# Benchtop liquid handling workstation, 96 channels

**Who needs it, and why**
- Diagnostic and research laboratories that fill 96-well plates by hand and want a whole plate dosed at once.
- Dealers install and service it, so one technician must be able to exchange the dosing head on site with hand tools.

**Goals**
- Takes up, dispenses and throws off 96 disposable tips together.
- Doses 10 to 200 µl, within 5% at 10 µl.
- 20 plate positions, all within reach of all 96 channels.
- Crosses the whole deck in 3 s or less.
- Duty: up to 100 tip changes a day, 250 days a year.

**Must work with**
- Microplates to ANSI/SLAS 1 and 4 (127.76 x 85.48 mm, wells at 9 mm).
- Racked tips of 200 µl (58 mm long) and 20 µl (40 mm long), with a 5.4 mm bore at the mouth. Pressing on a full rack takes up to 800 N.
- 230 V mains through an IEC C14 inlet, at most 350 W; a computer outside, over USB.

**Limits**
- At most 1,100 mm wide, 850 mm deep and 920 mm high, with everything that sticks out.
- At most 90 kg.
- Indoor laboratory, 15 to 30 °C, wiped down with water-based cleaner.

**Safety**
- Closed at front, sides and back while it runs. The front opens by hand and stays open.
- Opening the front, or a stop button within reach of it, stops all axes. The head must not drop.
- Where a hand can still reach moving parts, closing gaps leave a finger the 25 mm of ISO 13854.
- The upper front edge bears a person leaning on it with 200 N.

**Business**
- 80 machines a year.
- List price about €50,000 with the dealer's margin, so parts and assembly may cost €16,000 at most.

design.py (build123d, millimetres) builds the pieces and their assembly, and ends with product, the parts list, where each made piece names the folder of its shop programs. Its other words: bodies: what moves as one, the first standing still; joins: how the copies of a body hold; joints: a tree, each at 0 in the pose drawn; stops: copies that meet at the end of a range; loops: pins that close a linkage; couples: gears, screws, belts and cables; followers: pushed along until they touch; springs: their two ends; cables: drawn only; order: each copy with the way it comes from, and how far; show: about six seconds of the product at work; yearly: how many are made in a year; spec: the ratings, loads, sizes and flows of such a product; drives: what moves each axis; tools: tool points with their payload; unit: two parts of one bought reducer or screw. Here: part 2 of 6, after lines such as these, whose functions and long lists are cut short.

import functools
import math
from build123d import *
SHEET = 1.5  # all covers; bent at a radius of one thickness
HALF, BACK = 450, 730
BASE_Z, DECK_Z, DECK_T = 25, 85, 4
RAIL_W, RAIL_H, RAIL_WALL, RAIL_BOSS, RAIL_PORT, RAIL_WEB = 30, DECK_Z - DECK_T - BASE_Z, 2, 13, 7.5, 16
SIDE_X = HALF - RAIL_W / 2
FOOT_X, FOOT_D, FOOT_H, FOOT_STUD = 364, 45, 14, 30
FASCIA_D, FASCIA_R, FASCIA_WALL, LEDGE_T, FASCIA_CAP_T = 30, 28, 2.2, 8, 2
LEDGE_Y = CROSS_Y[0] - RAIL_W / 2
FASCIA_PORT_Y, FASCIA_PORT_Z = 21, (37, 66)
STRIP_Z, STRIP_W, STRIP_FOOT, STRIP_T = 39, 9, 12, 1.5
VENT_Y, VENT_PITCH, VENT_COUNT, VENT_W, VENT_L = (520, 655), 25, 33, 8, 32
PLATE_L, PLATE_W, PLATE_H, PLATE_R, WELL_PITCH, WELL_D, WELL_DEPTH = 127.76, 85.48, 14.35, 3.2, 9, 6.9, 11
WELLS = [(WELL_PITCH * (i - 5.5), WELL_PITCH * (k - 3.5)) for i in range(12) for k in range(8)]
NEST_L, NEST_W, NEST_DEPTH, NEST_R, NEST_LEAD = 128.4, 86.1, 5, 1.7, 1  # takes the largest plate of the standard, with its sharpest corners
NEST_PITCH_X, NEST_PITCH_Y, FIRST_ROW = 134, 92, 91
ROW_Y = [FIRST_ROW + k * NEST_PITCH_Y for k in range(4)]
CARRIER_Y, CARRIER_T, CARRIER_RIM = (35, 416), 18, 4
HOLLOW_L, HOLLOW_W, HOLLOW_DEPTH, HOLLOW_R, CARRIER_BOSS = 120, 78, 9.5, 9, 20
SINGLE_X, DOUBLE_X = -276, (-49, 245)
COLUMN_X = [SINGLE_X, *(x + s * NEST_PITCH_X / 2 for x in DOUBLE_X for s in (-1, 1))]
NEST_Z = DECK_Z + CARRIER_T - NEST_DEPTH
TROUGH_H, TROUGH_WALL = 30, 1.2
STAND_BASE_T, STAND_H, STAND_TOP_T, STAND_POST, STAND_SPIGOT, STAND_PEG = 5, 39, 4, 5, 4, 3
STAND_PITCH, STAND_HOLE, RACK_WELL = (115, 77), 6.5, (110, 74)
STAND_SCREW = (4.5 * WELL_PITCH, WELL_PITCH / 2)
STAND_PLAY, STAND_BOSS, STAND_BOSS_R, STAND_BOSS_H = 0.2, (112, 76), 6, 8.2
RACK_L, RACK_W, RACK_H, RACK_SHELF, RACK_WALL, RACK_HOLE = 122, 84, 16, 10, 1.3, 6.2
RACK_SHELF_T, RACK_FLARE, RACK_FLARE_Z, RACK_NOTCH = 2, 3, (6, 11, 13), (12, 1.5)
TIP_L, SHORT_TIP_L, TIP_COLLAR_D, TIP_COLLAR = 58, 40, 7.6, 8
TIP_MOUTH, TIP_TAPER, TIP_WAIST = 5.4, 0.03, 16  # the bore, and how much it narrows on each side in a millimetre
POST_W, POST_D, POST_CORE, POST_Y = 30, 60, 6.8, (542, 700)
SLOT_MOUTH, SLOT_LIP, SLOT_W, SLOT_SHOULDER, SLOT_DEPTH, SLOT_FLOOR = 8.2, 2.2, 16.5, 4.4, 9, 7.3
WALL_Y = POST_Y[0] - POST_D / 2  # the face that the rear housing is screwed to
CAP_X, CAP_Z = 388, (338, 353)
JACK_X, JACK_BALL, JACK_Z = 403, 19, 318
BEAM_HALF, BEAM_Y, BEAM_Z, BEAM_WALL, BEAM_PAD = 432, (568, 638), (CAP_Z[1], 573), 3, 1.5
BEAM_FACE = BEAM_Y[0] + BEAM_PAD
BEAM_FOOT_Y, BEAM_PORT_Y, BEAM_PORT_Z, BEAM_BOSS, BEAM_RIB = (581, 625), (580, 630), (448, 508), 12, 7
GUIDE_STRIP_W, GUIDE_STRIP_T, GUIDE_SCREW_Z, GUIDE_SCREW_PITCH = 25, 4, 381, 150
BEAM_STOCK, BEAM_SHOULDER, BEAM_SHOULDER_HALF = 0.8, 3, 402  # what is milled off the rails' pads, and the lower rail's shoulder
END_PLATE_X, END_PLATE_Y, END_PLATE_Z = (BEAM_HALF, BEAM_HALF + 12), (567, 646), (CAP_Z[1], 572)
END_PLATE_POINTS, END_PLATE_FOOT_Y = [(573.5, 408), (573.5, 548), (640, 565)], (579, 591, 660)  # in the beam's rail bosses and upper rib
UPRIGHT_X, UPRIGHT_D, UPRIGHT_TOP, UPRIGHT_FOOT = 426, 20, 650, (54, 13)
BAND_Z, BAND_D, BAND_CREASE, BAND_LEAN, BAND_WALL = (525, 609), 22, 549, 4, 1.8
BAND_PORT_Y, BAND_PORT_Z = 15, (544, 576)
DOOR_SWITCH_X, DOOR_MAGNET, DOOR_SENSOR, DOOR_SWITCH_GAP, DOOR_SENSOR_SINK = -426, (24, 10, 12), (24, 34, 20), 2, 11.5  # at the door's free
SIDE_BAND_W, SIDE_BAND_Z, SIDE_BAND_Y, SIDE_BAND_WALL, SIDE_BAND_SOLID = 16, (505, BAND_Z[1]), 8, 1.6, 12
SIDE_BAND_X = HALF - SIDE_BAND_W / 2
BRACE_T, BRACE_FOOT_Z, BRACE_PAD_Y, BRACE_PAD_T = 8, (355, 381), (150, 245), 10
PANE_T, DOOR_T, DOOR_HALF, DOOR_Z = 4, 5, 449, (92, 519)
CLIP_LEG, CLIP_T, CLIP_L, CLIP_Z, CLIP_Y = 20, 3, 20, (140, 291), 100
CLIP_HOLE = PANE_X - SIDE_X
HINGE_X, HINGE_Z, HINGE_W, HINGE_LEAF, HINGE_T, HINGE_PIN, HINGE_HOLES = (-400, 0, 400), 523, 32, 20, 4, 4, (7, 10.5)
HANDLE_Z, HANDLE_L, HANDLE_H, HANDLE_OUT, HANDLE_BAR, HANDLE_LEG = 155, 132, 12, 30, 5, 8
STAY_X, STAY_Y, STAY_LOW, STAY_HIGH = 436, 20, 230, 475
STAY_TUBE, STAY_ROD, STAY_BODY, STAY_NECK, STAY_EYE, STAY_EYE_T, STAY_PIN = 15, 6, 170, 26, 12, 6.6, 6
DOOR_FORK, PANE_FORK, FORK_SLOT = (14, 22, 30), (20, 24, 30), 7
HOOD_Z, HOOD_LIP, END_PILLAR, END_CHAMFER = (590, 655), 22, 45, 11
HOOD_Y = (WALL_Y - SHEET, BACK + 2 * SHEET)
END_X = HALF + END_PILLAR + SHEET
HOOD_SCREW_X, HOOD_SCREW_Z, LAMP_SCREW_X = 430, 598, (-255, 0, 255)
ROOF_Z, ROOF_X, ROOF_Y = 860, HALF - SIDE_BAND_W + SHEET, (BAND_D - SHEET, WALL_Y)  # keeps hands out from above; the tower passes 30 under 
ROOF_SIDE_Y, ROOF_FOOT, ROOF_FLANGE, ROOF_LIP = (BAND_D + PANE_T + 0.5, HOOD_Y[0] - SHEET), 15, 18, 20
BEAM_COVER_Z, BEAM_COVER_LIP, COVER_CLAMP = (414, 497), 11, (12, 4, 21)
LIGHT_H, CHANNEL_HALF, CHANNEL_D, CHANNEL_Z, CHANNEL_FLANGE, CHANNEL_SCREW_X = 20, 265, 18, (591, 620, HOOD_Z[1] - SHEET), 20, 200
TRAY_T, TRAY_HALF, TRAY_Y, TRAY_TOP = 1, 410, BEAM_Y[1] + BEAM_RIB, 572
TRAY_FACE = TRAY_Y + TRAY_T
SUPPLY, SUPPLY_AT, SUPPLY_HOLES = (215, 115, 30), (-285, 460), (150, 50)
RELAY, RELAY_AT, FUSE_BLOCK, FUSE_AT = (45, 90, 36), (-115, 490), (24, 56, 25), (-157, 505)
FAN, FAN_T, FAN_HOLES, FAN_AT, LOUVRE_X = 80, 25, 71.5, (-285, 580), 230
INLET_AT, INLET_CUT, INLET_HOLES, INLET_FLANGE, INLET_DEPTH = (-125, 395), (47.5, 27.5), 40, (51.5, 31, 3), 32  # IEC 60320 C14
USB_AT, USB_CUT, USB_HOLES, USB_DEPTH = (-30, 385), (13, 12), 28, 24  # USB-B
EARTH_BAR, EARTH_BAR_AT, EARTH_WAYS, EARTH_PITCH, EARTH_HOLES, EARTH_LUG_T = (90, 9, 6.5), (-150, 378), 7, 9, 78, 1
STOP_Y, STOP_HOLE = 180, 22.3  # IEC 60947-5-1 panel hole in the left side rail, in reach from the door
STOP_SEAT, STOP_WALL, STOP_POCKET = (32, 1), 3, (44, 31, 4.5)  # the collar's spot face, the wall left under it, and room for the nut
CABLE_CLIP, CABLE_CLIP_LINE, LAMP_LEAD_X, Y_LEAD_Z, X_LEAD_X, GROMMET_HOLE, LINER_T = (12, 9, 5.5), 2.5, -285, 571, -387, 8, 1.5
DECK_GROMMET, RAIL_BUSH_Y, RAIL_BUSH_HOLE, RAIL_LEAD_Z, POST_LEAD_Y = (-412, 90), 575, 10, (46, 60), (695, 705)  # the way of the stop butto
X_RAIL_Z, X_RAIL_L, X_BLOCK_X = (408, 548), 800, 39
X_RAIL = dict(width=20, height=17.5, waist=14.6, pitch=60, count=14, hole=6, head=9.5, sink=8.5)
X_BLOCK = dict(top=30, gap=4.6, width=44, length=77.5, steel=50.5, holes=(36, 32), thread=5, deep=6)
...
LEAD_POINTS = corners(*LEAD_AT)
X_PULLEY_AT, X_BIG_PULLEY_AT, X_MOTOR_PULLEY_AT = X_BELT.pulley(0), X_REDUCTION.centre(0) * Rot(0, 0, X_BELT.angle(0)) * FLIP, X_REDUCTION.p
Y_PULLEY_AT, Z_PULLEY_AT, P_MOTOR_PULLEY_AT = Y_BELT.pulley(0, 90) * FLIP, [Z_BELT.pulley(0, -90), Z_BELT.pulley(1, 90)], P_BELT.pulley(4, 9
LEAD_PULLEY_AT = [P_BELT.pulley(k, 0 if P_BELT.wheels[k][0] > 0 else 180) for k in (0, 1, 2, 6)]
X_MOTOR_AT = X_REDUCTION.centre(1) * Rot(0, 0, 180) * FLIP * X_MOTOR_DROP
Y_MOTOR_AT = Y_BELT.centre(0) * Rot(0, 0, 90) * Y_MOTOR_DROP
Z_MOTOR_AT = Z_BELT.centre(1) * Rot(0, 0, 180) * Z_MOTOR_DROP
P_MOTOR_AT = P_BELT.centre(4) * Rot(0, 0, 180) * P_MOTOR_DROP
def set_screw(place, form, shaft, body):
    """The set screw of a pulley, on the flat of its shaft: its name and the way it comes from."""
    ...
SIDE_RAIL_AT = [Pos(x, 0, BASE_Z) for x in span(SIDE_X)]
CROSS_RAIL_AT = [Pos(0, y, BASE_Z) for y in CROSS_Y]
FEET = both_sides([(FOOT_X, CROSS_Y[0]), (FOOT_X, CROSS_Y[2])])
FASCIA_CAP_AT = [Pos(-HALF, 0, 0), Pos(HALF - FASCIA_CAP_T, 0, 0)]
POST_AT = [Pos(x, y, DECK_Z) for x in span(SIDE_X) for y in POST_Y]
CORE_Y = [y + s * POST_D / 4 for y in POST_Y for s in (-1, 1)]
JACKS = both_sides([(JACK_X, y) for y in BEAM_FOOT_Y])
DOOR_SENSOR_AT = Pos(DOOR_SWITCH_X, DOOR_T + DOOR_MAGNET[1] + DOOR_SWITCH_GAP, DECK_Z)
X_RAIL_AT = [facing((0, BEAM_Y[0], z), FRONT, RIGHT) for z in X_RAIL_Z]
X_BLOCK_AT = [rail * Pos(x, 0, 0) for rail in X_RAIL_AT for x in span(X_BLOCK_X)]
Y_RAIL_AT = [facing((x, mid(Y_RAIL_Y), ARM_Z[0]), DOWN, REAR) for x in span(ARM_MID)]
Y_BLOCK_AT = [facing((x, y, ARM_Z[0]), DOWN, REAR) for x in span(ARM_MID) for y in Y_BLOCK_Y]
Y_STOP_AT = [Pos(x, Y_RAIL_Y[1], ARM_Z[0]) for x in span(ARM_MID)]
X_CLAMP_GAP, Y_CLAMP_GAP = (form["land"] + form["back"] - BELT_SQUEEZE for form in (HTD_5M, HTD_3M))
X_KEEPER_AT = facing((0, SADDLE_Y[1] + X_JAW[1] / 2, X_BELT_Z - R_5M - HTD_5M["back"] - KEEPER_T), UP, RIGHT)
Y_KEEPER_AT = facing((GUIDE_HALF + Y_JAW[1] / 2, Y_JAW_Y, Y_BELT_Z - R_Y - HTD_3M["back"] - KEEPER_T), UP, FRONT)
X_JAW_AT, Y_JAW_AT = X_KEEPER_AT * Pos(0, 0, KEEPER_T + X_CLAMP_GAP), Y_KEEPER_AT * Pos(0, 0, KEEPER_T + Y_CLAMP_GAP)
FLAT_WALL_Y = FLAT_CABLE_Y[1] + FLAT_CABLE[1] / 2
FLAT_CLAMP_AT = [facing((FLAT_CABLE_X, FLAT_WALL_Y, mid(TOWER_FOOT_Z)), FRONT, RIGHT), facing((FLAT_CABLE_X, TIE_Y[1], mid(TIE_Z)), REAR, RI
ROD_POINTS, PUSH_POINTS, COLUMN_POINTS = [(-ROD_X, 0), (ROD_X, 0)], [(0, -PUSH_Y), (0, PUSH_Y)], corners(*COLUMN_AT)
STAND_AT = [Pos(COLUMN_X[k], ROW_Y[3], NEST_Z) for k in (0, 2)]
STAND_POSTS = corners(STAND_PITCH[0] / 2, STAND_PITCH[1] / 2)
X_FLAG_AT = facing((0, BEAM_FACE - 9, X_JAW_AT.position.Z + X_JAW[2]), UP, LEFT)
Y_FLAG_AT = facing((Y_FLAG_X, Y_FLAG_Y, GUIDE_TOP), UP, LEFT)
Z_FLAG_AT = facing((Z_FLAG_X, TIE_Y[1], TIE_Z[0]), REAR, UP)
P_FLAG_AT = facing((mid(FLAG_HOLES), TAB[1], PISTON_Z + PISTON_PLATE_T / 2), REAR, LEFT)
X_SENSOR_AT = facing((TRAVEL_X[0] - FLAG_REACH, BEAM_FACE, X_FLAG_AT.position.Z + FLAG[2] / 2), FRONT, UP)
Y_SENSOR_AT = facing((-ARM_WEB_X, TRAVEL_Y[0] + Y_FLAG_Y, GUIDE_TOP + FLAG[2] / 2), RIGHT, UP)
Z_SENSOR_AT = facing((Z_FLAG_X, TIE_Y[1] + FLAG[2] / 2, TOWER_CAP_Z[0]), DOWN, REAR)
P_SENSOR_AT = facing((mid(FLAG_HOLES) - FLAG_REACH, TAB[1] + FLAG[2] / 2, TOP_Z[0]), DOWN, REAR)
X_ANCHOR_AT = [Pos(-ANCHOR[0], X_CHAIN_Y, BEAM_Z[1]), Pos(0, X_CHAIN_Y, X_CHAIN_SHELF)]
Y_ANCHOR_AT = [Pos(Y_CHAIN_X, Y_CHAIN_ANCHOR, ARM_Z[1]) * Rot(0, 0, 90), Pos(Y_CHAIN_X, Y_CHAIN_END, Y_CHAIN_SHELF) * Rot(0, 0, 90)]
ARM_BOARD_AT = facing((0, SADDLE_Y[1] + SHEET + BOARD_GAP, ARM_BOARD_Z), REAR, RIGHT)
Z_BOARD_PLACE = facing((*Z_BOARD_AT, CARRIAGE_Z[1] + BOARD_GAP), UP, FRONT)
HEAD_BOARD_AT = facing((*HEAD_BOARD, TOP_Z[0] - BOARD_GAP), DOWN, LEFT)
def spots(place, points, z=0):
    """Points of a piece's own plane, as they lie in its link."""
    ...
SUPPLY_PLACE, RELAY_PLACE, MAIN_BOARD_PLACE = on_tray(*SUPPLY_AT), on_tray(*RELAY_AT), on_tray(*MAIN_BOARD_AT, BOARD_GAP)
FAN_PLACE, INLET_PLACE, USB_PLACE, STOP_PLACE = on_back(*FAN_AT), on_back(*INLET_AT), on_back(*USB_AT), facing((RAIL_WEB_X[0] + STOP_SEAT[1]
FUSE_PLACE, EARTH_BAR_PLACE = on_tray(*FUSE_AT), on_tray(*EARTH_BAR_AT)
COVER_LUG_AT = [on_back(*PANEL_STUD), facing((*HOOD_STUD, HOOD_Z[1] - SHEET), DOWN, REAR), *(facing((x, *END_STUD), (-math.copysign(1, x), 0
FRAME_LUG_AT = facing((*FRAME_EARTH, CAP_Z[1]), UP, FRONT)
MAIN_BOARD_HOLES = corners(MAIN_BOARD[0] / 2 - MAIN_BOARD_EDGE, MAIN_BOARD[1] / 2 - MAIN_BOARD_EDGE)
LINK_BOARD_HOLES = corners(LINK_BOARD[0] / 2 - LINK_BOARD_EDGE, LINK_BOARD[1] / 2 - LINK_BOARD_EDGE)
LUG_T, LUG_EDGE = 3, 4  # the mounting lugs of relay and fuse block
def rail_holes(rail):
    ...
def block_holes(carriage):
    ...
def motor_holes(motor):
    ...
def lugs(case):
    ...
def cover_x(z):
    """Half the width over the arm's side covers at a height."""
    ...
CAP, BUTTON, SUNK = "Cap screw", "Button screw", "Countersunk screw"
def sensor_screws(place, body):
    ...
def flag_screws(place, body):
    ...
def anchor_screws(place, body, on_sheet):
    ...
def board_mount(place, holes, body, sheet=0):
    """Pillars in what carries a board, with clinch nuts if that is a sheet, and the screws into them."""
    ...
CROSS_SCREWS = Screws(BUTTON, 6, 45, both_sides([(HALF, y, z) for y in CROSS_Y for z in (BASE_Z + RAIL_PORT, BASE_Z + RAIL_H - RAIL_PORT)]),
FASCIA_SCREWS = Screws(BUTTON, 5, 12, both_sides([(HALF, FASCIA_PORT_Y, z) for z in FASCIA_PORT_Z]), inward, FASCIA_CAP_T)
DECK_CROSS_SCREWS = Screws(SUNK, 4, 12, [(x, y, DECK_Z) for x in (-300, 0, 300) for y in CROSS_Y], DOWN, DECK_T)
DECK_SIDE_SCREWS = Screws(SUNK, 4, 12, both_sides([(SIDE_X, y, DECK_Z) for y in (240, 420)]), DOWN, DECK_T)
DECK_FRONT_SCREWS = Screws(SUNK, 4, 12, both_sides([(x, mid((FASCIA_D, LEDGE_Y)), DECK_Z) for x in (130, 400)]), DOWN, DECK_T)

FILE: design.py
CARRIER_DOWELS = Screws("Dowel", 5, 10, [(x, y, DECK_Z - DECK_T + 10) for x in (SINGLE_X, *DOUBLE_X) for y in (mid(ROW_Y[:2]), mid(ROW_Y[2:]))], DOWN, 10 - DECK_T)
CARRIER_SCREWS = Screws(SUNK, 4, 20, [(x, ROW_Y[1], NEST_Z) for x in COLUMN_X], DOWN, NEST_Z - DECK_Z)
STAND_SCREWS = Screws(BUTTON, 3, 8, [p for stand in STAND_AT for p in spots(stand, both_sides([STAND_SCREW]), STAND_BASE_T)], DOWN, STAND_BASE_T)
# Before the posts' screws are tightened, the beam is set parallel to the carriers with a dial gauge on an X block
POST_SCREWS = Screws(CAP, 8, 80, both_sides([(SIDE_X, y, BASE_Z) for y in CORE_Y]), UP, DECK_Z - BASE_Z)
CAP_SCREWS = Screws(CAP, 8, 25, both_sides([(SIDE_X, y, CAP_Z[1]) for y in (CORE_Y[0], *CORE_Y[2:])]), DOWN, size(CAP_Z) - 8.5, sink=8.5)
UPRIGHT_SCREWS = Screws(BUTTON, 8, 45, both_sides([(SIDE_X, CORE_Y[1], CAP_Z[1] + UPRIGHT_FOOT[1])]), DOWN, size(CAP_Z) + UPRIGHT_FOOT[1])
UPRIGHT_DOWELS = Screws("Dowel", 5, 16, both_sides([(HALF - 6, CORE_Y[1] - 15, CAP_Z[1] + 8)]), DOWN, 8)
BEAM_SCREWS = Screws(CAP, 6, 25, both_sides([(BEAM_HALF - 11, y, CAP_Z[0]) for y in BEAM_FOOT_Y]), UP, size(CAP_Z))
BEAM_DOWELS = Screws("Dowel", 5, 16, both_sides([(BEAM_HALF - 20, BEAM_FOOT_Y[0], CAP_Z[1] + 8)]), DOWN, 8)
# The end plates are drawn down on to the caps first, and then against the beam; on the right, the drive's screws take the beam's four ports.
BEAM_PORTS = [(y, z) for y in BEAM_PORT_Y for z in BEAM_PORT_Z]
END_PLATE_FOOT_SCREWS = Screws(CAP, 6, 30, both_sides([(mid(END_PLATE_X), y, CAP_Z[0]) for y in END_PLATE_FOOT_Y]), UP, size(CAP_Z))
END_PLATE_SCREWS = Screws(CAP, 5, 20, both_sides([(END_PLATE_X[1], *p) for p in END_PLATE_POINTS]) + [(-END_PLATE_X[1], *p) for p in BEAM_PORTS], inward, size(END_PLATE_X) - 5.5, sink=5.5)

# Upper frame, panes and door
SIDE_BAND_ENDS = [(SIDE_BAND_X, SIDE_BAND_Z[1] - SIDE_BAND_SOLID / 2), (HALF - SIDE_BAND_SOLID / 2, SIDE_BAND_Z[0] + SIDE_BAND_SOLID / 2)]
SIDE_BAND_SCREWS = Screws(CAP, 5, 35, both_sides([(x, WALL_Y + UPRIGHT_D, z) for x, z in SIDE_BAND_ENDS]), FRONT, UPRIGHT_D)
BAND_SCREWS = Screws(SUNK, 5, 30, both_sides([(HALF, BAND_PORT_Y, z) for z in BAND_PORT_Z]), inward, SIDE_BAND_W)
BRACE_FOOT_SCREWS = Screws(CAP, 4, 30, both_sides([(SIDE_BAND_X, WALL_Y + UPRIGHT_D, BRACE_FOOT_Z[1] - 6)]), FRONT, UPRIGHT_D)
BRACE_PAD_SCREWS = Screws(CAP, 4, 20, both_sides([(SIDE_BAND_X, BRACE_PAD_Y[0] + y, SIDE_BAND_Z[0] - BRACE_PAD_T) for y in (8, 24)]), UP, BRACE_PAD_T)
PANE_BRACE_SCREWS = Screws(BUTTON, 4, 12, both_sides([(HALF, BRACE_PAD_Y[1] - 22, SIDE_BAND_Z[0] - BRACE_PAD_T - 4)]), inward, PANE_T)
CLIP_POST_SCREWS = Screws(BUTTON, 4, 10, both_sides([(SIDE_X, WALL_Y - CLIP_T, z) for z in CLIP_Z]), REAR, CLIP_T + SLOT_LIP, nut="Slot nut", nut_across=UP)
CLIP_DECK_SCREWS = Screws(BUTTON, 4, 16, both_sides([(SIDE_X, CLIP_Y, DECK_Z + CLIP_T)]), DOWN, CLIP_T + DECK_T)
CLIP_PANE_SCREWS = Screws(BUTTON, 4, 14, both_sides([(HALF, CLIP_Y, DECK_Z + CLIP_HOLE), *((HALF, WALL_Y - CLIP_HOLE, z) for z in CLIP_Z)]), inward, PANE_T + CLIP_T, nut="Nyloc nut")
PANE_FORK_SCREWS = Screws(BUTTON, 4, 12, both_sides([(HALF, y, STAY_LOW - 15) for y in span(6, STAY_Y + 2)]), inward, PANE_T)
HINGE_BAND_SCREWS = Screws(BUTTON, 4, 10, [(x + dx, -HINGE_T, HINGE_Z + HINGE_HOLES[1]) for x in HINGE_X for dx in span(HINGE_HOLES[0])], REAR, HINGE_T)
HINGE_DOOR_SCREWS = Screws(BUTTON, 4, 16, [(x + dx, -HINGE_T, HINGE_Z - HINGE_HOLES[1]) for x in HINGE_X for dx in span(HINGE_HOLES[0])], REAR, HINGE_T + DOOR_T, "door", nut="Nyloc nut")
HANDLE_SCREWS = Screws(BUTTON, 4, 12, [(x, DOOR_T, HANDLE_Z) for x in span((HANDLE_L - HANDLE_LEG) / 2)], FRONT, DOOR_T, "door")
DOOR_FORK_SCREWS = Screws(BUTTON, 4, 10, both_sides([(STAY_X, 0, z) for z in span(11, STAY_HIGH)]), REAR, DOOR_T, "door")
DOOR_SENSOR_SCREWS = Screws(CAP, 3, 12, spots(DOOR_SENSOR_AT, [(x, 20) for x in span(7)], DOOR_SENSOR[2]), DOWN, DOOR_SENSOR[2] - DOOR_SENSOR_SINK, sink=DOOR_SENSOR_SINK)

# Rear housing, roof and electrics; the screws of roof, hood and end covers show
HOOD_SCREWS = Screws(BUTTON, 3, 8, both_sides([(HOOD_SCREW_X, HOOD_Y[0], HOOD_SCREW_Z)]), REAR, SHEET)
HOOD_REAR_SCREWS = Screws(BUTTON, 3, 6, both_sides([(x, HOOD_Y[1], HOOD_Z[1] - 14) for x in (140, 420)]), FRONT, 2 * SHEET, nut="Clinch nut")
LAMP_SCREWS = Screws(BUTTON, 3, 6, [(x, HOOD_Y[0], HOOD_SCREW_Z) for x in LAMP_SCREW_X], REAR, 2 * SHEET, nut="Clinch nut")
LAMP_TOP_SCREWS = Screws(BUTTON, 3, 6, both_sides([(CHANNEL_SCREW_X, WALL_Y + CHANNEL_D + CHANNEL_FLANGE / 2, HOOD_Z[1])]), DOWN, 2 * SHEET, nut="Clinch nut")
ROOF_SCREW_Y = [mid(ROOF_SIDE_Y) + 190 * k for k in (-1, 0, 1)]
ROOF_SIDE_SCREWS = Screws(BUTTON, 4, 8, both_sides([(SIDE_BAND_X, y, SIDE_BAND_Z[1] + SHEET) for y in ROOF_SCREW_Y]), DOWN, SHEET)
ROOF_SCREWS = Screws(BUTTON, 3, 6, both_sides([(ROOF_X - 10.5, y, ROOF_Z) for y in ROOF_SCREW_Y]), DOWN, 2 * SHEET, nut="Clinch nut")
ROOF_FOOT_SCREWS = Screws(BUTTON, 3, 6, both_sides([(x, WALL_Y + 8, HOOD_Z[1] + SHEET) for x in (140, 400)]), DOWN, 2 * SHEET, nut="Clinch nut")
ROOF_LIP_SCREWS = Screws(BUTTON, 4, 12, both_sides([(x, ROOF_Y[0], ROOF_Z - 12) for x in (130, 390)]), REAR, SHEET + PANE_T, nut="Nyloc nut")
ROOF_PANE_SCREWS = Screws(BUTTON, 4, 12, [(x, BAND_D + PANE_T, BAND_PORT_Z[1]) for x in (-400, -230, 0, 230, 400)], FRONT, PANE_T)  # reached through the door
BEAM_COVER_SCREWS = Screws(BUTTON, 3, 8, both_sides([(HOOD_SCREW_X, HOOD_Y[0], BEAM_COVER_Z[1] - 12)]), REAR, SHEET)
COVER_CLAMP_SCREWS = Screws(BUTTON, 3, 12, both_sides([(HOOD_SCREW_X, HOOD_Y[0] - COVER_CLAMP[1], BEAM_COVER_Z[0] + 6)]), REAR, SHEET + COVER_CLAMP[1])
BACK_CAP_SCREWS = Screws(BUTTON, 4, 10, both_sides([(JACK_X, BACK + SHEET, mid(CAP_Z))]), FRONT, SHEET)
BACK_POST_SCREWS = Screws(BUTTON, 4, 8, both_sides([(SIDE_X, BACK + SHEET, DECK_Z + 25)]), FRONT, SHEET + SLOT_LIP, nut="Slot nut", nut_across=UP)
END_POINTS = [*((y, BASE_Z + RAIL_H - RAIL_PORT) for y in POST_Y), (POST_Y[1], mid(CAP_Z)), (WALL_Y + UPRIGHT_D - 5, 565)]
END_PILLARS = Screws("Pillar", 4, END_PILLAR, both_sides([(HALF, *p) for p in END_POINTS]), inward)
END_SCREWS = Screws(BUTTON, 4, 8, both_sides([(END_X, *p) for p in END_POINTS]), inward, SHEET)
TRAY_CAP_SCREWS = Screws(BUTTON, 4, 8, both_sides([(JACK_X - 3, BACK - 25, CAP_Z[1] + TRAY_T)]), DOWN, TRAY_T)
TRAY_BEAM_SCREWS = Screws(BUTTON, 4, 8, [(x, TRAY_FACE, BEAM_Z[1] - 9) for x in (-390, 40, 390)], FRONT, TRAY_T)
SUPPLY_SCREWS = Screws(BUTTON, 4, 5, spots(SUPPLY_PLACE, corners(SUPPLY_HOLES[0] / 2, SUPPLY_HOLES[1] / 2), -TRAY_T), REAR, TRAY_T)
MODULE_SCREWS = Screws(BUTTON, 3, 8, spots(RELAY_PLACE, lugs(RELAY), LUG_T) + spots(FUSE_PLACE, lugs(FUSE_BLOCK), LUG_T), FRONT, LUG_T + TRAY_T, nut="Clinch nut")
EARTH_BAR_SCREWS = Screws(BUTTON, 4, 12, spots(EARTH_BAR_PLACE, [(x, 0) for x in span(EARTH_HOLES / 2)], EARTH_BAR[2]), FRONT, EARTH_BAR[2] + TRAY_T, nut="Clinch nut")
FRAME_EARTH_SCREW = Screws(BUTTON, 4, 8, spots(FRAME_LUG_AT, [(0, 0)], EARTH_LUG_T), DOWN, EARTH_LUG_T)  # every earth lug lies on a masked, bare spot
EARTH_STUDS = issue("Clinch stud M4x10", [lug * Pos(0, 0, -SHEET) for lug in COVER_LUG_AT], "frame")
EARTH_NUTS = issue("Nyloc nut M4", [lug * Pos(0, 0, EARTH_LUG_T) for lug in COVER_LUG_AT], "frame")
MAIN_PILLARS, MAIN_BOARD_SCREWS = board_mount(MAIN_BOARD_PLACE, MAIN_BOARD_HOLES, "frame", TRAY_T)
FAN_SCREWS = Screws(BUTTON, 4, 35, spots(FAN_PLACE, corners(FAN_HOLES / 2, FAN_HOLES / 2), -SHEET), FRONT, SHEET + FAN_T, nut="Nyloc nut")
INLET_SCREWS = Screws(SUNK, 3, 10, spots(INLET_PLACE, [(0, y) for y in span(INLET_HOLES / 2)], -SHEET - INLET_FLANGE[2]), FRONT, SHEET + INLET_FLANGE[2], nut="Nyloc nut")
USB_SCREWS = Screws(BUTTON, 3, 6, spots(USB_PLACE, [(x, 0) for x in span(USB_HOLES / 2)], -SHEET), FRONT, SHEET)

# X axis; only the screws of the guide strip and the saddle's lower ones show
X_RAIL_SCREWS = Screws(CAP, 5, 20, [p for rail in X_RAIL_AT for p in spots(rail, rail_holes(X_RAIL), X_RAIL["height"] - X_RAIL["sink"])], REAR, X_RAIL["height"] - X_RAIL["sink"])
GUIDE_STRIP_SCREWS = Screws(BUTTON, 4, 12, [(GUIDE_SCREW_PITCH * (k - 2.5), BEAM_Y[0] - GUIDE_STRIP_T, GUIDE_SCREW_Z) for k in range(6)], REAR, GUIDE_STRIP_T)
X_STOP_SCREWS = Screws(CAP, 5, 60, both_sides([(X_STOP_X[0] + X_STOP_NOSE / 2, BEAM_Y[0] - X_STOP_D, z) for z in span(7, X_RAIL_Z[0])]), REAR, X_STOP_D)
X_BUFFERS = Screws("Buffer", 6, X_BUFFER_L, both_sides([(SADDLE_EAR[0], mid(SADDLE_Y), X_BUFFER_Z)]), inward, 0, "arm")  # one takes the arm's 1.6 J at full speed in about 6 mm
DRIVE_SCREWS = Screws(CAP, 5, 50, [(DRIVE_X[1], *p) for p in BEAM_PORTS], LEFT, DRIVE_X[1] - BEAM_HALF - 8, sink=8)
DRIVE_PLATE_SCREWS = Screws(CAP, 4, 16, [(X_WHEEL_X + x, DRIVE_Y[1] + DRIVE_PLATE_T, X_BELT_Z + z) for x, z in corners(11, 17)], FRONT, DRIVE_PLATE_T)
X_MOTOR_SCREWS = Screws(CAP, 4, 14, spots(X_MOTOR_AT, motor_holes(NEMA_23), DRIVE_PLATE_T), FRONT, DRIVE_PLATE_T, slot=UP)
IDLER_PLATE_SCREWS = Screws(BUTTON, 5, 12, [(20 - BEAM_HALF, BEAM_FACE - IDLER_PLATE_T, z) for z in BEAM_PORT_Z], REAR, IDLER_PLATE_T, slot=RIGHT)
X_IDLER_NUT = issue("Nyloc nut M8", [facing((-X_WHEEL_X, BEAM_FACE, X_BELT_Z), REAR)], "frame")
X_SENSOR_SCREWS, X_FLAG_SCREWS = sensor_screws(X_SENSOR_AT, "frame"), flag_screws(X_FLAG_AT, "arm")
X_ANCHOR_SCREWS = [anchor_screws(X_ANCHOR_AT[0], "frame", False), anchor_screws(X_ANCHOR_AT[1], "arm", True)]
SADDLE_SCREWS = Screws(CAP, 5, 12, [p for at in X_BLOCK_AT for p in spots(at, block_holes(X_BLOCK), X_BLOCK["top"] + SADDLE_T)], REAR, SADDLE_T - 5, "arm", sink=5)
X_JAW_SCREWS = Screws(CAP, 4, 20, [(x, SADDLE_Y[0], X_JAW_AT.position.Z + 7) for x in span(11)], REAR, SADDLE_T, "arm")
X_CLAMP_SCREWS = Screws(CAP, 4, 20, spots(X_KEEPER_AT, [(x, (X_LEDGE - X_JAW[1]) / 2) for x in (-20, 0, 20)]), UP, KEEPER_T + X_CLAMP_GAP, "arm")
X_CHAIN_SCREWS = Screws(BUTTON, 4, 8, [(x, SADDLE_Y[1] + SHEET, SADDLE_Z[1] - 7) for x in span(12)], FRONT, SHEET, "arm")
ARM_PILLARS, ARM_BOARD_SCREWS = board_mount(ARM_BOARD_AT, LINK_BOARD_HOLES, "arm", SHEET)

# Y axis; only the covers' screws show
ARM_SCREWS = Screws(CAP, 6, 20, both_sides([(ARM_MID, SADDLE_Y[1], z) for z in span(27, mid(ARM_Z))]), FRONT, SADDLE_T - 6.5, "arm", sink=6.5)
ARM_DOWELS = Screws("Dowel", 5, 16, both_sides([(ARM_MID, SADDLE_Y[0] - 8, mid(ARM_Z))]), REAR, 8, "arm")
Y_RAIL_SCREWS = Screws(CAP, 3, 12, [p for rail in Y_RAIL_AT for p in spots(rail, rail_holes(Y_RAIL), Y_RAIL["height"] - Y_RAIL["sink"])], UP, Y_RAIL["height"] - Y_RAIL["sink"], "arm")
Y_STOP_SCREWS = Screws(CAP, 4, 35, [p for place in Y_STOP_AT for p in spots(place, [(0, y) for y in Y_STOP_HOLES], -Y_STOP_H)], UP, Y_STOP_H, "arm")
Y_BUFFERS = [Screws("Buffer", 4, Y_BUFFER_L, both_sides([(ARM_MID, y, mid(CARRIAGE_Z))]), way, 0, "carriage") for y, way in zip(CARRIAGE_Y, (REAR, FRONT))]  # a pair takes the carriage's 0.5 J in 4.3 mm
TRUSS_SCREWS = Screws(CAP, 4, 12, both_sides([(ARM_MID, ARM_FRONT - TRUSS_T, z) for z in ARM_SCREW_Z]), REAR, TRUSS_T - 4.5, "arm", sink=4.5)
Y_MOUNT_SCREWS = Screws(CAP, 4, 25, [(ARM_X[1], Y_MOTOR_Y, z) for z in ARM_SCREW_Z], LEFT, size(ARM_X), "arm")
Y_MOTOR_SCREWS = Screws(CAP, 4, 10, spots(Y_MOTOR_AT, motor_holes(NEMA_23), Y_MOUNT_T), LEFT, Y_MOUNT_T, "arm")
Y_IDLER_NUT = issue("Nyloc nut M5", [ARM * facing((ARM_X[1], Y_IDLER_Y, Y_IDLER_Z), RIGHT)], "arm")
COVER_POINTS = [(108, ARM_SCREW_Z[0]), (268, COVER_KNEE - 12), (428, ARM_SCREW_Z[0])]
COVER_PILLARS = Screws("Pillar", 3, COVER_PILLAR, both_sides([(ARM_X[1], *p) for p in COVER_POINTS]), inward, 0, "arm")
COVER_SCREWS = Screws(BUTTON, 3, 6, both_sides([(COVER_X, *p) for p in COVER_POINTS]), inward, SHEET, "arm")
FRONT_SCREW_Y = COVER_Y[0] + 9.5
VISOR_SCREWS = Screws(BUTTON, 3, 6, both_sides([(cover_x(z), FRONT_SCREW_Y, z) for z in VISOR_SCREW_Z]), lambda p: (-math.copysign(math.cos(COVER_LEAN), p[0]), 0, -math.sin(COVER_LEAN)), 2 * SHEET, "arm", nut="Clinch nut")
APRON_SCREWS = Screws(BUTTON, 3, 6, both_sides([(COVER_X, FRONT_SCREW_Y, z) for z in APRON_SCREW_Z]), inward, 2 * SHEET, "arm", nut="Clinch nut")
Y_SENSOR_SCREWS, Y_FLAG_SCREWS = sensor_screws(Y_SENSOR_AT, "arm"), flag_screws(Y_FLAG_AT, "carriage")
Y_ANCHOR_SCREWS = [anchor_screws(Y_ANCHOR_AT[0], "arm", False), anchor_screws(Y_ANCHOR_AT[1], "carriage", True)]
CARRIAGE_SCREWS = Screws(CAP, 3, 12, [p for at in Y_BLOCK_AT for p in spots(at, block_holes(Y_BLOCK), Y_BLOCK["top"] + CARRIAGE_T)], UP, CARRIAGE_T - 3.2, "carriage", sink=3.2)
CARRIAGE_DOWELS = Screws("Dowel", 4, 10, [(ARM_MID - Y_BLOCK["width"] / 2 - 2, y, CARRIAGE_Z[1] + 4) for y in Y_BLOCK_Y], DOWN, 4, "carriage")  # pushed against the right blocks, they square the head to the rail
Y_KEEPER_SCREWS = Screws(CAP, 3, 25, spots(Y_KEEPER_AT, [(Y_JAW_Y - y, Y_JAW[1] / 2) for y in Y_KEEPER_SCREW_Y], KEEPER_T / 2), LEFT, Y_JAW[1] - 3.5, "carriage", sink=3.5)
Y_CLAMP_SCREWS = Screws(CAP, 4, 20, spots(Y_JAW_AT, [(x, (Y_LEDGE - Y_JAW[1]) / 2) for x in span(15)], Y_JAW[2]), DOWN, Y_JAW[2], "carriage")
Y_CHAIN_SCREWS = Screws(BUTTON, 4, 8, [(-GUIDE_HALF - SHEET, GUIDE_Y[1] - 8, z) for z in (526, 542)], RIGHT, SHEET, "carriage")

# Z axis; only the tower's screws show
GUIDE_POINTS = both_sides([(20, -16), (47, 22)])
GUIDE_SCREWS = Screws(CAP, 5, 16, level(GUIDE_POINTS, CARRIAGE_Z[0]), UP, CARRIAGE_T - 5.5, "carriage", sink=5.5)

BALL_NUT_POINTS = corners(*[BALL_NUT["circle"] / math.sqrt(8)] * 2)
BALL_NUT_SCREWS = Screws(CAP, 4, 20, level(BALL_NUT_POINTS, GUIDE_TOP + BALL_NUT["thick"]), DOWN, BALL_NUT["thick"], "carriage")
Z_STOP_SCREWS = Screws(CAP, 4, 30, both_sides([(Z_STOP_SCREW_X, 0, CARRIAGE_Z[0] - Z_STOP[2])]), UP, Z_STOP[2] - 4.5, "carriage", sink=4.5)
FOOT_WALL = TOWER_Y[1] - SHEET - FLAT_WALL_Y
FLAT_CLAMP_SCREWS = [Screws(SUNK, 3, 30, spots(FLAT_CLAMP_AT[0], [(FLAT_CLAMP_SCREW, 0)], -FOOT_WALL), FRONT, FOOT_WALL + FLAT_CLAMP[2], "carriage", nut="Nyloc nut"),
                     Screws(BUTTON, 3, 8, spots(FLAT_CLAMP_AT[1], [(FLAT_CLAMP_SCREW, 0)], FLAT_CLAMP[2]), FRONT, FLAT_CLAMP[2], "lift")]
TOWER_PILLARS = Screws("Pillar", 4, TOWER_PILLAR, level(GUIDE_POINTS, GUIDE_TOP), DOWN, 0, "carriage")
TOWER_FOOT_SCREWS = Screws(SUNK, 4, 16, level(GUIDE_POINTS, TOWER_FOOT_Z[1]), DOWN, TOWER_PLATE_T, "carriage")
TOWER_SCREWS = [Screws(BUTTON, 3, 6, both_sides([(TOWER_HALF - TOWER_CHAMFER / 2, y, mid(z)) for y in span((size(TOWER_Y) - TOWER_CHAMFER) / 2, mid(TOWER_Y))]),
                       lambda p: Vector(-math.copysign(1, p[0]), math.copysign(1, mid(TOWER_Y) - p[1]), 0).normalized(), SHEET, "carriage") for z in (TOWER_FOOT_Z, TOWER_CAP_Z)]
Z_PILLARS, Z_BOARD_SCREWS = board_mount(Z_BOARD_PLACE, LINK_BOARD_HOLES, "carriage")
Z_SENSOR_SCREWS, Z_FLAG_SCREWS = sensor_screws(Z_SENSOR_AT, "carriage"), flag_screws(Z_FLAG_AT, "lift")
ROD_TOP_SCREWS = Screws(CAP, 6, 20, level(ROD_POINTS, TIE_Z[1]), DOWN, TIE_Z[1] - ROD_Z[1] - 8, "lift", sink=8)
ROD_FOOT_SCREWS = Screws(CAP, 6, 30, level(ROD_POINTS, TOP_Z[1]), UP, ROD_Z[0] - TOP_Z[1] - 8.5, "lift", sink=8.5)
Z_PLATE_SCREWS = Screws(CAP, 4, 16, level(corners(*Z_PLATE_HOLES), Z_PLATE_Z[1]), DOWN, Z_PLATE_Z[1] - TIE_Z[1], "lift")
Z_MOTOR_SCREWS = Screws(CAP, 4, 12, spots(Z_MOTOR_AT, motor_holes(NEMA_23), Z_PLATE_T), DOWN, Z_PLATE_T, "lift", slot=REAR)

# Head; only the covers' screws show
MOUNT_POINTS = [(-22, -14), (22, -14), (-6, 20), (34, 20)]
MOUNT_SCREWS = Screws(CAP, 5, 35, level(MOUNT_POINTS, LID_Z[0]), DOWN, LID_Z[0] - TOP_Z[1] - 10, "lift", sink=10)
MOUNT_DOWELS = Screws("Dowel", 4, 16, level([(0, -16), (14, 20)], TOP_Z[0] + 16), DOWN, 16 - size(TOP_Z), "lift")
LID_SCREWS = Screws(SUNK, 4, 16, level([(-36, -16), (36, -16), (20, 11)], LID_Z[1]), DOWN, LID_T, "lift")
NECK_SCREWS = Screws(BUTTON, 3, 6, both_sides([(39, y, NECK_Z[1] - 6) for y in NECK_Y]), lambda p: REAR if p[1] < 0 else FRONT, SHEET, "lift")
NECK_SIDE_SCREWS = Screws(BUTTON, 3, 6, both_sides([(TOWER_HALF, y, NECK_Z[1] - 6) for y in span(12, mid(NECK_Y))]), inward, SHEET, "lift")
HEAD_PILLARS, HEAD_BOARD_SCREWS = board_mount(HEAD_BOARD_AT, LINK_BOARD_HOLES, "lift")
CROWN_POINTS = [(0, -44), *both_sides([(LEAD_AT[0], 0), (36, 86)])]
CROWN_PILLARS = Screws("Pillar", 3, CROWN_PILLAR, level(CROWN_POINTS, TOP_Z[1]), DOWN, 0, "lift")
CROWN_SCREWS = Screws(BUTTON, 3, 6, level(CROWN_POINTS, CROWN_Z[1]), DOWN, SHEET, "lift")
SKIRT_TOP_SCREWS = Screws(BUTTON, 3, 6, both_sides([(45, y, TOP_Z[0] + 3) for y in SKIRT_Y]), lambda p: REAR if p[1] < 0 else FRONT, SHEET, "lift")
SKIRT_LOW_SCREWS = Screws(BUTTON, 3, 8, both_sides([(SKIRT_SCREW[0], SKIRT_Y[0], SKIRT_SCREW[1])]), REAR, SHEET, "lift")
COLUMN_SCREWS = Screws(CAP, 4, 65, level(COLUMN_POINTS, TOP_Z[1]), DOWN, TOP_Z[1] - BLOCK_Z[1] - 3.5, "lift", sink=3.5)
FIELD_POINTS = corners(5 * WELL_PITCH, 3 * WELL_PITCH) + corners(2 * WELL_PITCH, WELL_PITCH)
SEAL_SCREWS = Screws(SUNK, 3, 10, level(FIELD_POINTS, BLOCK_Z[1] + SEAL_PLATE_T), DOWN, SEAL_PLATE_T, "lift")
P_MOTOR_SCREWS = Screws(CAP, 3, 8, spots(P_MOTOR_AT, motor_holes(NEMA_17), size(TOP_Z) - P_MOTOR_SINK), DOWN, size(TOP_Z) - P_MOTOR_SINK, "lift", slot=REAR)
P_SENSOR_SCREWS, P_FLAG_SCREWS = sensor_screws(P_SENSOR_AT, "lift"), flag_screws(P_FLAG_AT, "pistons")
PISTON_CAP_SCREWS = Screws(SUNK, 3, 8, level(FIELD_POINTS, PISTON_TOP + PISTON_CAP_T), DOWN, PISTON_CAP_T, "pistons")
LEAD_NUT_SCREWS = Screws(BUTTON, 3, 8, [(x, y + dy, PISTON_TOP + LEAD_NUT["flange"][2]) for x, y in LEAD_POINTS for dy in span(LEAD_NUT["holes"] / 2)], DOWN, LEAD_NUT["flange"][2], "pistons")
EJECTOR_SCREWS = Screws(SUNK, 3, 12, level(PUSH_POINTS, EJECTOR_Z[0]), UP, size(EJECTOR_Z), "ejector")

X_SETS = [set_screw(X_PULLEY_AT, HTD_5M, 10, "jackshaft"), set_screw(X_BIG_PULLEY_AT, HTD_3M, 10, "jackshaft"), set_screw(X_MOTOR_PULLEY_AT, HTD_3M, 8, "x rotor")]
Y_SET = set_screw(ARM * Y_PULLEY_AT, HTD_3M, 8, "y rotor")
Z_SETS = [set_screw(HEAD * place, HTD_3M, 8, body) for place, body in zip(Z_PULLEY_AT, ("ball screw", "z rotor"))]
P_SETS = [set_screw(HEAD * place, HUBLESS_3M, 5, f"lead screw {k + 1}") for k, place in enumerate(LEAD_PULLEY_AT)] + [set_screw(HEAD * P_MOTOR_PULLEY_AT, HUBLESS_3M, 5, "p rotor")]
FOOT_NUTS = issue("Nut M8", [facing((*p, BASE_Z), DOWN) for p in FEET], "frame")
PANE_PINS = issue(f"Dowel {STAY_PIN}x{PANE_FORK[0]}", [facing((x - PANE_FORK[0] / 2, STAY_Y, STAY_LOW), RIGHT) for x in span(STAY_X)], "frame")
DOOR_PINS = issue(f"Dowel {STAY_PIN}x{DOOR_FORK[0]}", [facing((x - DOOR_FORK[0] / 2, STAY_Y, STAY_HIGH), RIGHT) for x in span(STAY_X)], "door")


# ---------------------------------------------------------------- base and deck

CROSS_RAIL_SECTION = rectangle(span(RAIL_W / 2), (0, RAIL_H), 1), [symmetric([
    (RAIL_BOSS / 2, RAIL_BOSS), (RAIL_BOSS / 2, RAIL_WALL), (RAIL_W / 2 - RAIL_WALL, RAIL_WALL),
    (RAIL_W / 2 - RAIL_WALL, RAIL_H - RAIL_WALL), (RAIL_BOSS / 2, RAIL_H - RAIL_WALL), (RAIL_BOSS / 2, RAIL_H - RAIL_BOSS)])]


SIDE_RAIL_SECTION = symmetric([(RAIL_W / 2, 0, 1), (RAIL_W / 2, RAIL_BOSS, 1), (RAIL_WEB / 2, RAIL_BOSS, 2), (RAIL_WEB / 2, RAIL_H - RAIL_BOSS, 2), (RAIL_W / 2, RAIL_H - RAIL_BOSS, 1), (RAIL_W / 2, RAIL_H, 1)])


def side_rail(place):
    """An I section, solid under the screws of posts and cross rails."""
    along_y(SIDE_RAIL_SECTION, (LEDGE_Y, BACK))
    clear(CROSS_SCREWS, POST_SCREWS, at=[place])
    tap(DECK_SIDE_SCREWS, CLIP_DECK_SCREWS, END_PILLARS, at=[place])


def make_side_rail():
    with BuildPart() as rail:
        side_rail(SIDE_RAIL_AT[1])
    return rail.part


def make_left_side_rail():  # carries the emergency stop
    seat, (long, high, r) = STOP_SEAT[1] - RAIL_WEB / 2, STOP_POCKET
    with BuildPart() as rail:
        side_rail(SIDE_RAIL_AT[0])
        bore(STOP_SEAT[0], RAIL_W, [(seat, STOP_Y, RAIL_H / 2)], LEFT)
        bore(STOP_HOLE, RAIL_W, [(seat, STOP_Y, RAIL_H / 2)], RIGHT)
        prism(Plane.YZ, rectangle(span(long / 2, STOP_Y), span(high / 2, RAIL_H / 2), r), (seat + STOP_WALL, RAIL_W), mode=Mode.SUBTRACT)
        bore(RAIL_BUSH_HOLE, RAIL_WEB, [(-RAIL_WEB / 2, RAIL_BUSH_Y, RAIL_H / 2)], RIGHT)
    return rail.part


def make_cross_rail():
    with BuildPart() as rail:
        prism(Plane.YZ, CROSS_RAIL_SECTION[0], span(HALF - RAIL_W), CROSS_RAIL_SECTION[1])
        tap(CROSS_SCREWS, at=CROSS_RAIL_AT)
        tap(DECK_CROSS_SCREWS, at=CROSS_RAIL_AT, through=RAIL_BOSS)
        bore(8, RAIL_BOSS, [(x, 0, 0) for x in span(FOOT_X)], UP)  # M8 for the feet
    return rail.part


def make_foot():
    with BuildPart() as foot:
        turned([(0, 0), (FOOT_D / 2, 0), (FOOT_D / 2, FOOT_H - 4), (FOOT_D / 2 - 5, FOOT_H), (4, FOOT_H), (4, FOOT_H + FOOT_STUD), (0, FOOT_H + FOOT_STUD)])
    return foot.part


def strip_section(play):
    """The right half of the fascia's slot cover, or of the slot with play; across, then depth."""
    return [(STRIP_W / 2 + play, 0), (STRIP_W / 2 + play, STRIP_T), (STRIP_FOOT / 2 + play, STRIP_T), (STRIP_FOOT / 2 + play, 2 * STRIP_T + play)]


def fascia_section():
    slot = [(depth, STRIP_Z + across) for across, depth in symmetric(strip_section(0.1))]
    shelf, wall, back = DECK_Z - DECK_T, FASCIA_WALL, FASCIA_D - FASCIA_WALL
    outline = [(0, BASE_Z, 1), (FASCIA_D, BASE_Z, 1), (FASCIA_D, shelf - LEDGE_T), (LEDGE_Y, shelf - LEDGE_T), (LEDGE_Y, shelf), (FASCIA_D, shelf), (FASCIA_D, DECK_Z), (0, DECK_Z, FASCIA_R), *slot]
    ports = [p for z in FASCIA_PORT_Z for p in ((back, z - 4.5), (FASCIA_PORT_Y - 4.5, z - 4.5, 2), (FASCIA_PORT_Y - 4.5, z + 4.5, 2), (back, z + 4.5))]
    rib = 2 * STRIP_T + wall
    room = [(rib, BASE_Z + wall), (back, BASE_Z + wall), *ports, (back, DECK_Z - wall), (wall, DECK_Z - wall, FASCIA_R - wall - 0.5), (wall, STRIP_Z + STRIP_FOOT), (rib, STRIP_Z + STRIP_FOOT / 2 + wall)]
    return outline, [room]


def make_fascia():
    outline, rooms = fascia_section()
    with BuildPart() as fascia:
        prism(Plane.YZ, outline, span(HALF - FASCIA_CAP_T), rooms)
        tap(FASCIA_SCREWS)
        tap(DECK_FRONT_SCREWS, through=LEDGE_T)
    return fascia.part


SLOT_COVER_SECTION = [(depth, across) for across, depth in symmetric(strip_section(0))]


def make_slot_cover():
    with BuildPart() as cover:
        prism(Plane.YZ, SLOT_COVER_SECTION, span(HALF - FASCIA_CAP_T))
    return cover.part


def make_fascia_cap():
    with BuildPart() as cap:
        prism(Plane.YZ, [(0, BASE_Z, 1), (LEDGE_Y, BASE_Z), (LEDGE_Y, DECK_Z - DECK_T), (FASCIA_D, DECK_Z - DECK_T), (FASCIA_D, DECK_Z), (0, DECK_Z, FASCIA_R)], (0, FASCIA_CAP_T))
        clear(FASCIA_SCREWS, at=FASCIA_CAP_AT)
    return cap.part


def make_deck():
    with BuildPart() as deck:
        with BuildSketch(Plane.XY.offset(DECK_Z)):
            with Locations((0, mid((FASCIA_D, BACK)))):
                Rectangle(2 * HALF, BACK - FASCIA_D)
            with Locations(*[(0, y) for y in VENT_Y]), GridLocations(VENT_PITCH, 1, VENT_COUNT, 1):
                SlotOverall(VENT_L, VENT_W, rotation=90, mode=Mode.SUBTRACT)
        extrude(amount=-DECK_T)
        clear(DECK_CROSS_SCREWS, DECK_SIDE_SCREWS, DECK_FRONT_SCREWS, POST_SCREWS, CLIP_DECK_SCREWS)
        tap(CARRIER_SCREWS, DOOR_SENSOR_SCREWS, through=DECK_T)
        bore(GROMMET_HOLE, DECK_T, [(*DECK_GROMMET, DECK_Z)])
        ream(CARRIER_DOWELS, True)
    return deck.part


def carrier(columns, place):
    """A plate carrier with four nests in each column, hollowed from below."""
    nests = [(NEST_PITCH_X * (k - (columns - 1) / 2), y) for k in range(columns) for y in ROW_Y]
    with BuildPart() as plate:
        prism(Plane.XY, rectangle(span((columns * NEST_PITCH_X + CARRIER_RIM) / 2), CARRIER_Y, 2), (0, CARRIER_T))
        with BuildSketch(Plane.XY.offset(CARRIER_T)):
            with Locations(*nests):
                RectangleRounded(NEST_L, NEST_W, NEST_R)
        extrude(amount=-NEST_DEPTH, mode=Mode.SUBTRACT)
        chamfer([edge for wire in plate.faces().sort_by(Axis.Z)[-1].inner_wires() for edge in wire.edges()], NEST_LEAD)
        with BuildSketch():
            with Locations(*nests):
                RectangleRounded(HOLLOW_L, HOLLOW_W, HOLLOW_R)
            with Locations(*nests[1::4]):
                Circle(CARRIER_BOSS / 2, mode=Mode.SUBTRACT)
        extrude(amount=HOLLOW_DEPTH, mode=Mode.SUBTRACT)
        clear(CARRIER_SCREWS, at=[place])
        tap(STAND_SCREWS, at=[place], through=CARRIER_T - NEST_DEPTH - HOLLOW_DEPTH)
        ream(CARRIER_DOWELS, False, [place])
    return plate.part


def make_single_carrier():
    return carrier(1, Pos(SINGLE_X, 0, DECK_Z))


def make_double_carrier():
    return carrier(2, Pos(DOUBLE_X[0], 0, DECK_Z))


def make_stand_base():
    with BuildPart() as base:
        prism(Plane.XY, rectangle(span((NEST_L - STAND_PLAY) / 2), span((NEST_W - STAND_PLAY) / 2), PLATE_R), (0, STAND_BASE_T))
        bore(STAND_SPIGOT, STAND_BASE_T, level(STAND_POSTS, STAND_BASE_T), lead=0.3)
        clear(STAND_SCREWS, at=STAND_AT)
    return base.part


def make_stand_top():
    """Its boss fills the rack up to the shelf, and bears the 800 N that press the tips on right under their collars."""
    high = STAND_TOP_T + STAND_BOSS_H
    with BuildPart() as top:
        prism(Plane.XY, rectangle(span(RACK_L / 2), span(RACK_W / 2), 2), (0, STAND_TOP_T))
        prism(Plane.XY, rectangle(span(STAND_BOSS[0] / 2), span(STAND_BOSS[1] / 2), STAND_BOSS_R), (STAND_TOP_T, high))
        bore(STAND_HOLE, high, level(WELLS, high))
        bore(STAND_SPIGOT, STAND_TOP_T, level(STAND_POSTS, 0), UP, 0.3)
    return top.part


def stand_post_profile():
    """Both spigots are bonded in up to their shoulders; the upper one stands out and locates the rack."""
    r, low, high = (STAND_SPIGOT - BOND) / 2, 0.5 - STAND_BASE_T, STAND_H + STAND_TOP_T + STAND_PEG
    return [(0, low), (r - 0.4, low), (r, low + 0.8), (r, 0), (STAND_POST / 2, 0), (STAND_POST / 2, STAND_H), (r, STAND_H), (r, high - 0.8), (r - 0.4, high), (0, high)]


def make_stand_post():
    with BuildPart() as post:
        turned(stand_post_profile())
    return post.part


def make_microplate():
    with BuildPart() as plate:
        prism(Plane.XY, rectangle(span(PLATE_L / 2), span(PLATE_W / 2), PLATE_R), (0, 2.5))
        prism(Plane.XY, rectangle(span(PLATE_L / 2 - 1.5), span(PLATE_W / 2 - 1.5), 2), (0, PLATE_H))
        prism(Plane.XY, rectangle(span(PLATE_L / 2 - 3), span(PLATE_W / 2 - 3), 1), (0, 2), mode=Mode.SUBTRACT)
        bore(WELL_D, WELL_DEPTH, level(WELLS, PLATE_H))
    return plate.part


def make_reservoir():
    with BuildPart() as trough:
        prism(Plane.XY, rectangle(span(PLATE_L / 2), span(PLATE_W / 2), PLATE_R), (0, 2.5))
        prism(Plane.XY, rectangle(span(PLATE_L / 2 - 1.5), span(PLATE_W / 2 - 1.5), 3), (0, TROUGH_H))
        prism(Plane.XY, rectangle(span(PLATE_L / 2 - 1.5 - TROUGH_WALL), span(PLATE_W / 2 - 1.5 - TROUGH_WALL), 2), (2.5, TROUGH_H), mode=Mode.SUBTRACT)
    return trough.part


def make_tip_rack():
    with BuildPart() as rack:
        prism(Plane.XY, rectangle(span(RACK_L / 2), span(RACK_W / 2), 2), (0, RACK_H))
        chamfer(rack.faces().sort_by(Axis.Z)[-1].edges(), 1.5)
        low, ridge, brim = RACK_FLARE_Z
        along_y(symmetric([(RACK_L / 2, low), (RACK_L / 2 + RACK_FLARE, ridge), (RACK_L / 2 + RACK_FLARE, brim), (RACK_L / 2 - 1.5, RACK_H)]), span(RACK_W / 2 - 2))  # the grips at its ends
        prism(Plane.XY, rectangle(span(RACK_L / 2 - RACK_WALL), span(RACK_W / 2 - RACK_WALL), 1), (0, RACK_SHELF - RACK_SHELF_T), mode=Mode.SUBTRACT)
        block(span(RACK_NOTCH[0] / 2), span(RACK_W), (0, RACK_NOTCH[1]), Mode.SUBTRACT)
        prism(Plane.XY, rectangle(span(RACK_WELL[0] / 2), span(RACK_WELL[1] / 2), 3), (RACK_SHELF, RACK_H), mode=Mode.SUBTRACT)
        bore(RACK_HOLE, RACK_SHELF, level(WELLS, RACK_SHELF))
        with Locations(*level(corners(6, RACK_W / 2), RACK_H)):  # the grooves beside the finger tabs
            Box(1.5, 4, RACK_H - 2, mode=Mode.SUBTRACT)
    return rack.part


def tip_bore(depth):
    """The radius inside a tip, at a depth below its mouth."""
    return TIP_MOUTH / 2 - TIP_TAPER * depth


def tip_profile(length):
    """A disposable tip; its mouth lies at z = 0."""
    inside = [(0.2, -length), (tip_bore(TIP_WAIST), -TIP_WAIST), (tip_bore(0), 0)]
    return [*inside, (TIP_COLLAR_D / 2, 0), (TIP_COLLAR_D / 2, -TIP_COLLAR), (3, -TIP_COLLAR), (2.7, -TIP_WAIST), (0.5, -length)]


def make_tip():
    with BuildPart() as tip:
        turned(tip_profile(TIP_L))
    return tip.part


def make_tip_refill(length):
    with BuildPart() as tips:
        turned(tip_profile(length), level(WELLS, TIP_COLLAR))
    return tips.part


# ---------------------------------------------------------------- posts, beam and upper frame


def post_section():
    lips = [(-SLOT_MOUTH / 2, 0), (-SLOT_MOUTH / 2, SLOT_LIP), (-SLOT_W / 2, SLOT_LIP), (-SLOT_W / 2, SLOT_SHOULDER), (-SLOT_FLOOR / 2, SLOT_DEPTH)]
    slot = symmetric(lips)
    w, d = POST_W / 2, POST_D / 2
    half = [*((u, v - d) for u, v in slot), (w, -d, 2), *((w - v, y + u) for y in span(d / 2) for u, v in slot), (w, d, 2)]
    outline = half + [(-p[0], -p[1], *p[2:]) for p in half]
    cores = [rectangle(span(POST_CORE / 2), span(POST_CORE / 2, y), POST_CORE / 2) for y in span(d / 2)]
    return outline, [*cores, symmetric([(3, -9), (7.5, -4.7), (w - 2.2, -4.7), (w - 2.2, 4.7), (7.5, 4.7), (3, 9)])]


def make_post():
    outline, holes = post_section()
    with BuildPart() as post:
        prism(Plane.XY, outline, (0, CAP_Z[0] - DECK_Z), holes)
        tap(POST_SCREWS, UPRIGHT_SCREWS, CAP_SCREWS, at=POST_AT, through=23)
    return post.part


def make_right_post_cap():
    with BuildPart() as cap:
        prism(Plane.XY, rectangle((CAP_X, HALF), (WALL_Y, BACK), 2), CAP_Z)
        clear(CAP_SCREWS, UPRIGHT_SCREWS, BEAM_SCREWS, END_PLATE_FOOT_SCREWS)
        ream(UPRIGHT_DOWELS, True)
        ream(BEAM_DOWELS, True)
        tap(BACK_CAP_SCREWS, END_PILLARS, TRAY_CAP_SCREWS)
        bore(6, size(CAP_Z), level(JACKS, CAP_Z[1]))  # M6 for the levelling screws
    return cap.part


def make_left_post_cap():
    with BuildPart() as cap:
        add(make_right_post_cap().mirror(Plane.YZ))
        tap(FRAME_EARTH_SCREW)
    return cap.part


def make_levelling_screw():
    with BuildPart() as screw:
        Sphere(JACK_BALL / 2)
        rod(6, (0, CAP_Z[1] - JACK_Z))
        rod(10, (0, JACK_BALL / 2 + 1))
    return screw.part


X_SHOULDER_Z = (X_RAIL_Z[0] + X_RAIL["width"] / 2, X_RAIL_Z[0] + X_STOP_H / 2)
X_PAD_Z = [(X_RAIL_Z[0] - X_RAIL["width"] / 2 - GUIDE_STRIP_W, X_SHOULDER_Z[1]), span(12, X_RAIL_Z[1])]


def beam_section(stock=0):
    """Two chambers; proud pads for the rails, bosses behind every row of screws, and two ribs that it is milled on and that back the electrical tray. stock: what the die leaves on pads and shoulder."""
    (front, rear), (low, high), wall = BEAM_Y, BEAM_Z, BEAM_WALL
    inner, back, pad = BEAM_FACE + wall, rear - wall, front - stock
    under, over = X_SHOULDER_Z[0] - stock, X_SHOULDER_Z[1]
    face = [(BEAM_FACE, X_PAD_Z[1][1]), (pad, X_PAD_Z[1][1]), (pad, X_PAD_Z[1][0]), (BEAM_FACE, X_PAD_Z[1][0]),
            (BEAM_FACE, over), (front - BEAM_SHOULDER, over), (front - BEAM_SHOULDER, under), (pad, under), (pad, X_PAD_Z[0][0]), (BEAM_FACE, X_PAD_Z[0][0])]
    groove = [(BEAM_FACE, low + 12), (BEAM_FACE + 0.5, low + 12), (BEAM_FACE + 0.5, low + 6), (BEAM_FACE, low + 6)]
    outline = [(BEAM_FACE, low, 1), (rear + BEAM_RIB, low, 1), (rear + BEAM_RIB, low + 8), (rear, low + 8), (rear, high - 15), (rear + BEAM_RIB, high - 15), (rear + BEAM_RIB, high, 1), (BEAM_FACE, high, 1), *face, *groove]

    def front_boss(z, half, depth):
        return [(inner, z + half), (front + depth, z + half, 1), (front + depth, z - half, 1), (inner, z - half)]

    def port(z):
        near, far = BEAM_PORT_Y[0] + BEAM_BOSS / 2, BEAM_PORT_Y[1] - BEAM_BOSS / 2
        return front_boss(z, 5, near - front), [(back, z - 5), (far, z - 5, 1), (far, z + 5, 1), (back, z + 5)]

    web = X_BELT_Z + 18
    floor = [p for y in BEAM_FOOT_Y for p in ((y - 5.5, low + wall), (y - 5.5, low + BEAM_BOSS, 1), (y + 5.5, low + BEAM_BOSS, 1), (y + 5.5, low + wall))]
    lower = [(inner, low + wall), *floor, (back, low + wall), *port(BEAM_PORT_Z[0])[1], (back, web - wall), (inner, web - wall), *port(BEAM_PORT_Z[0])[0], *front_boss(X_RAIL_Z[0], 11.5, 11), *front_boss(GUIDE_SCREW_Z, 4.5, 8)]
    upper = [(inner, web), (back, web), *port(BEAM_PORT_Z[1])[1], (back, high - wall), (inner, high - wall), *front_boss(X_RAIL_Z[1], 5.5, 11), *port(BEAM_PORT_Z[1])[0]]
    return outline, [lower, upper]
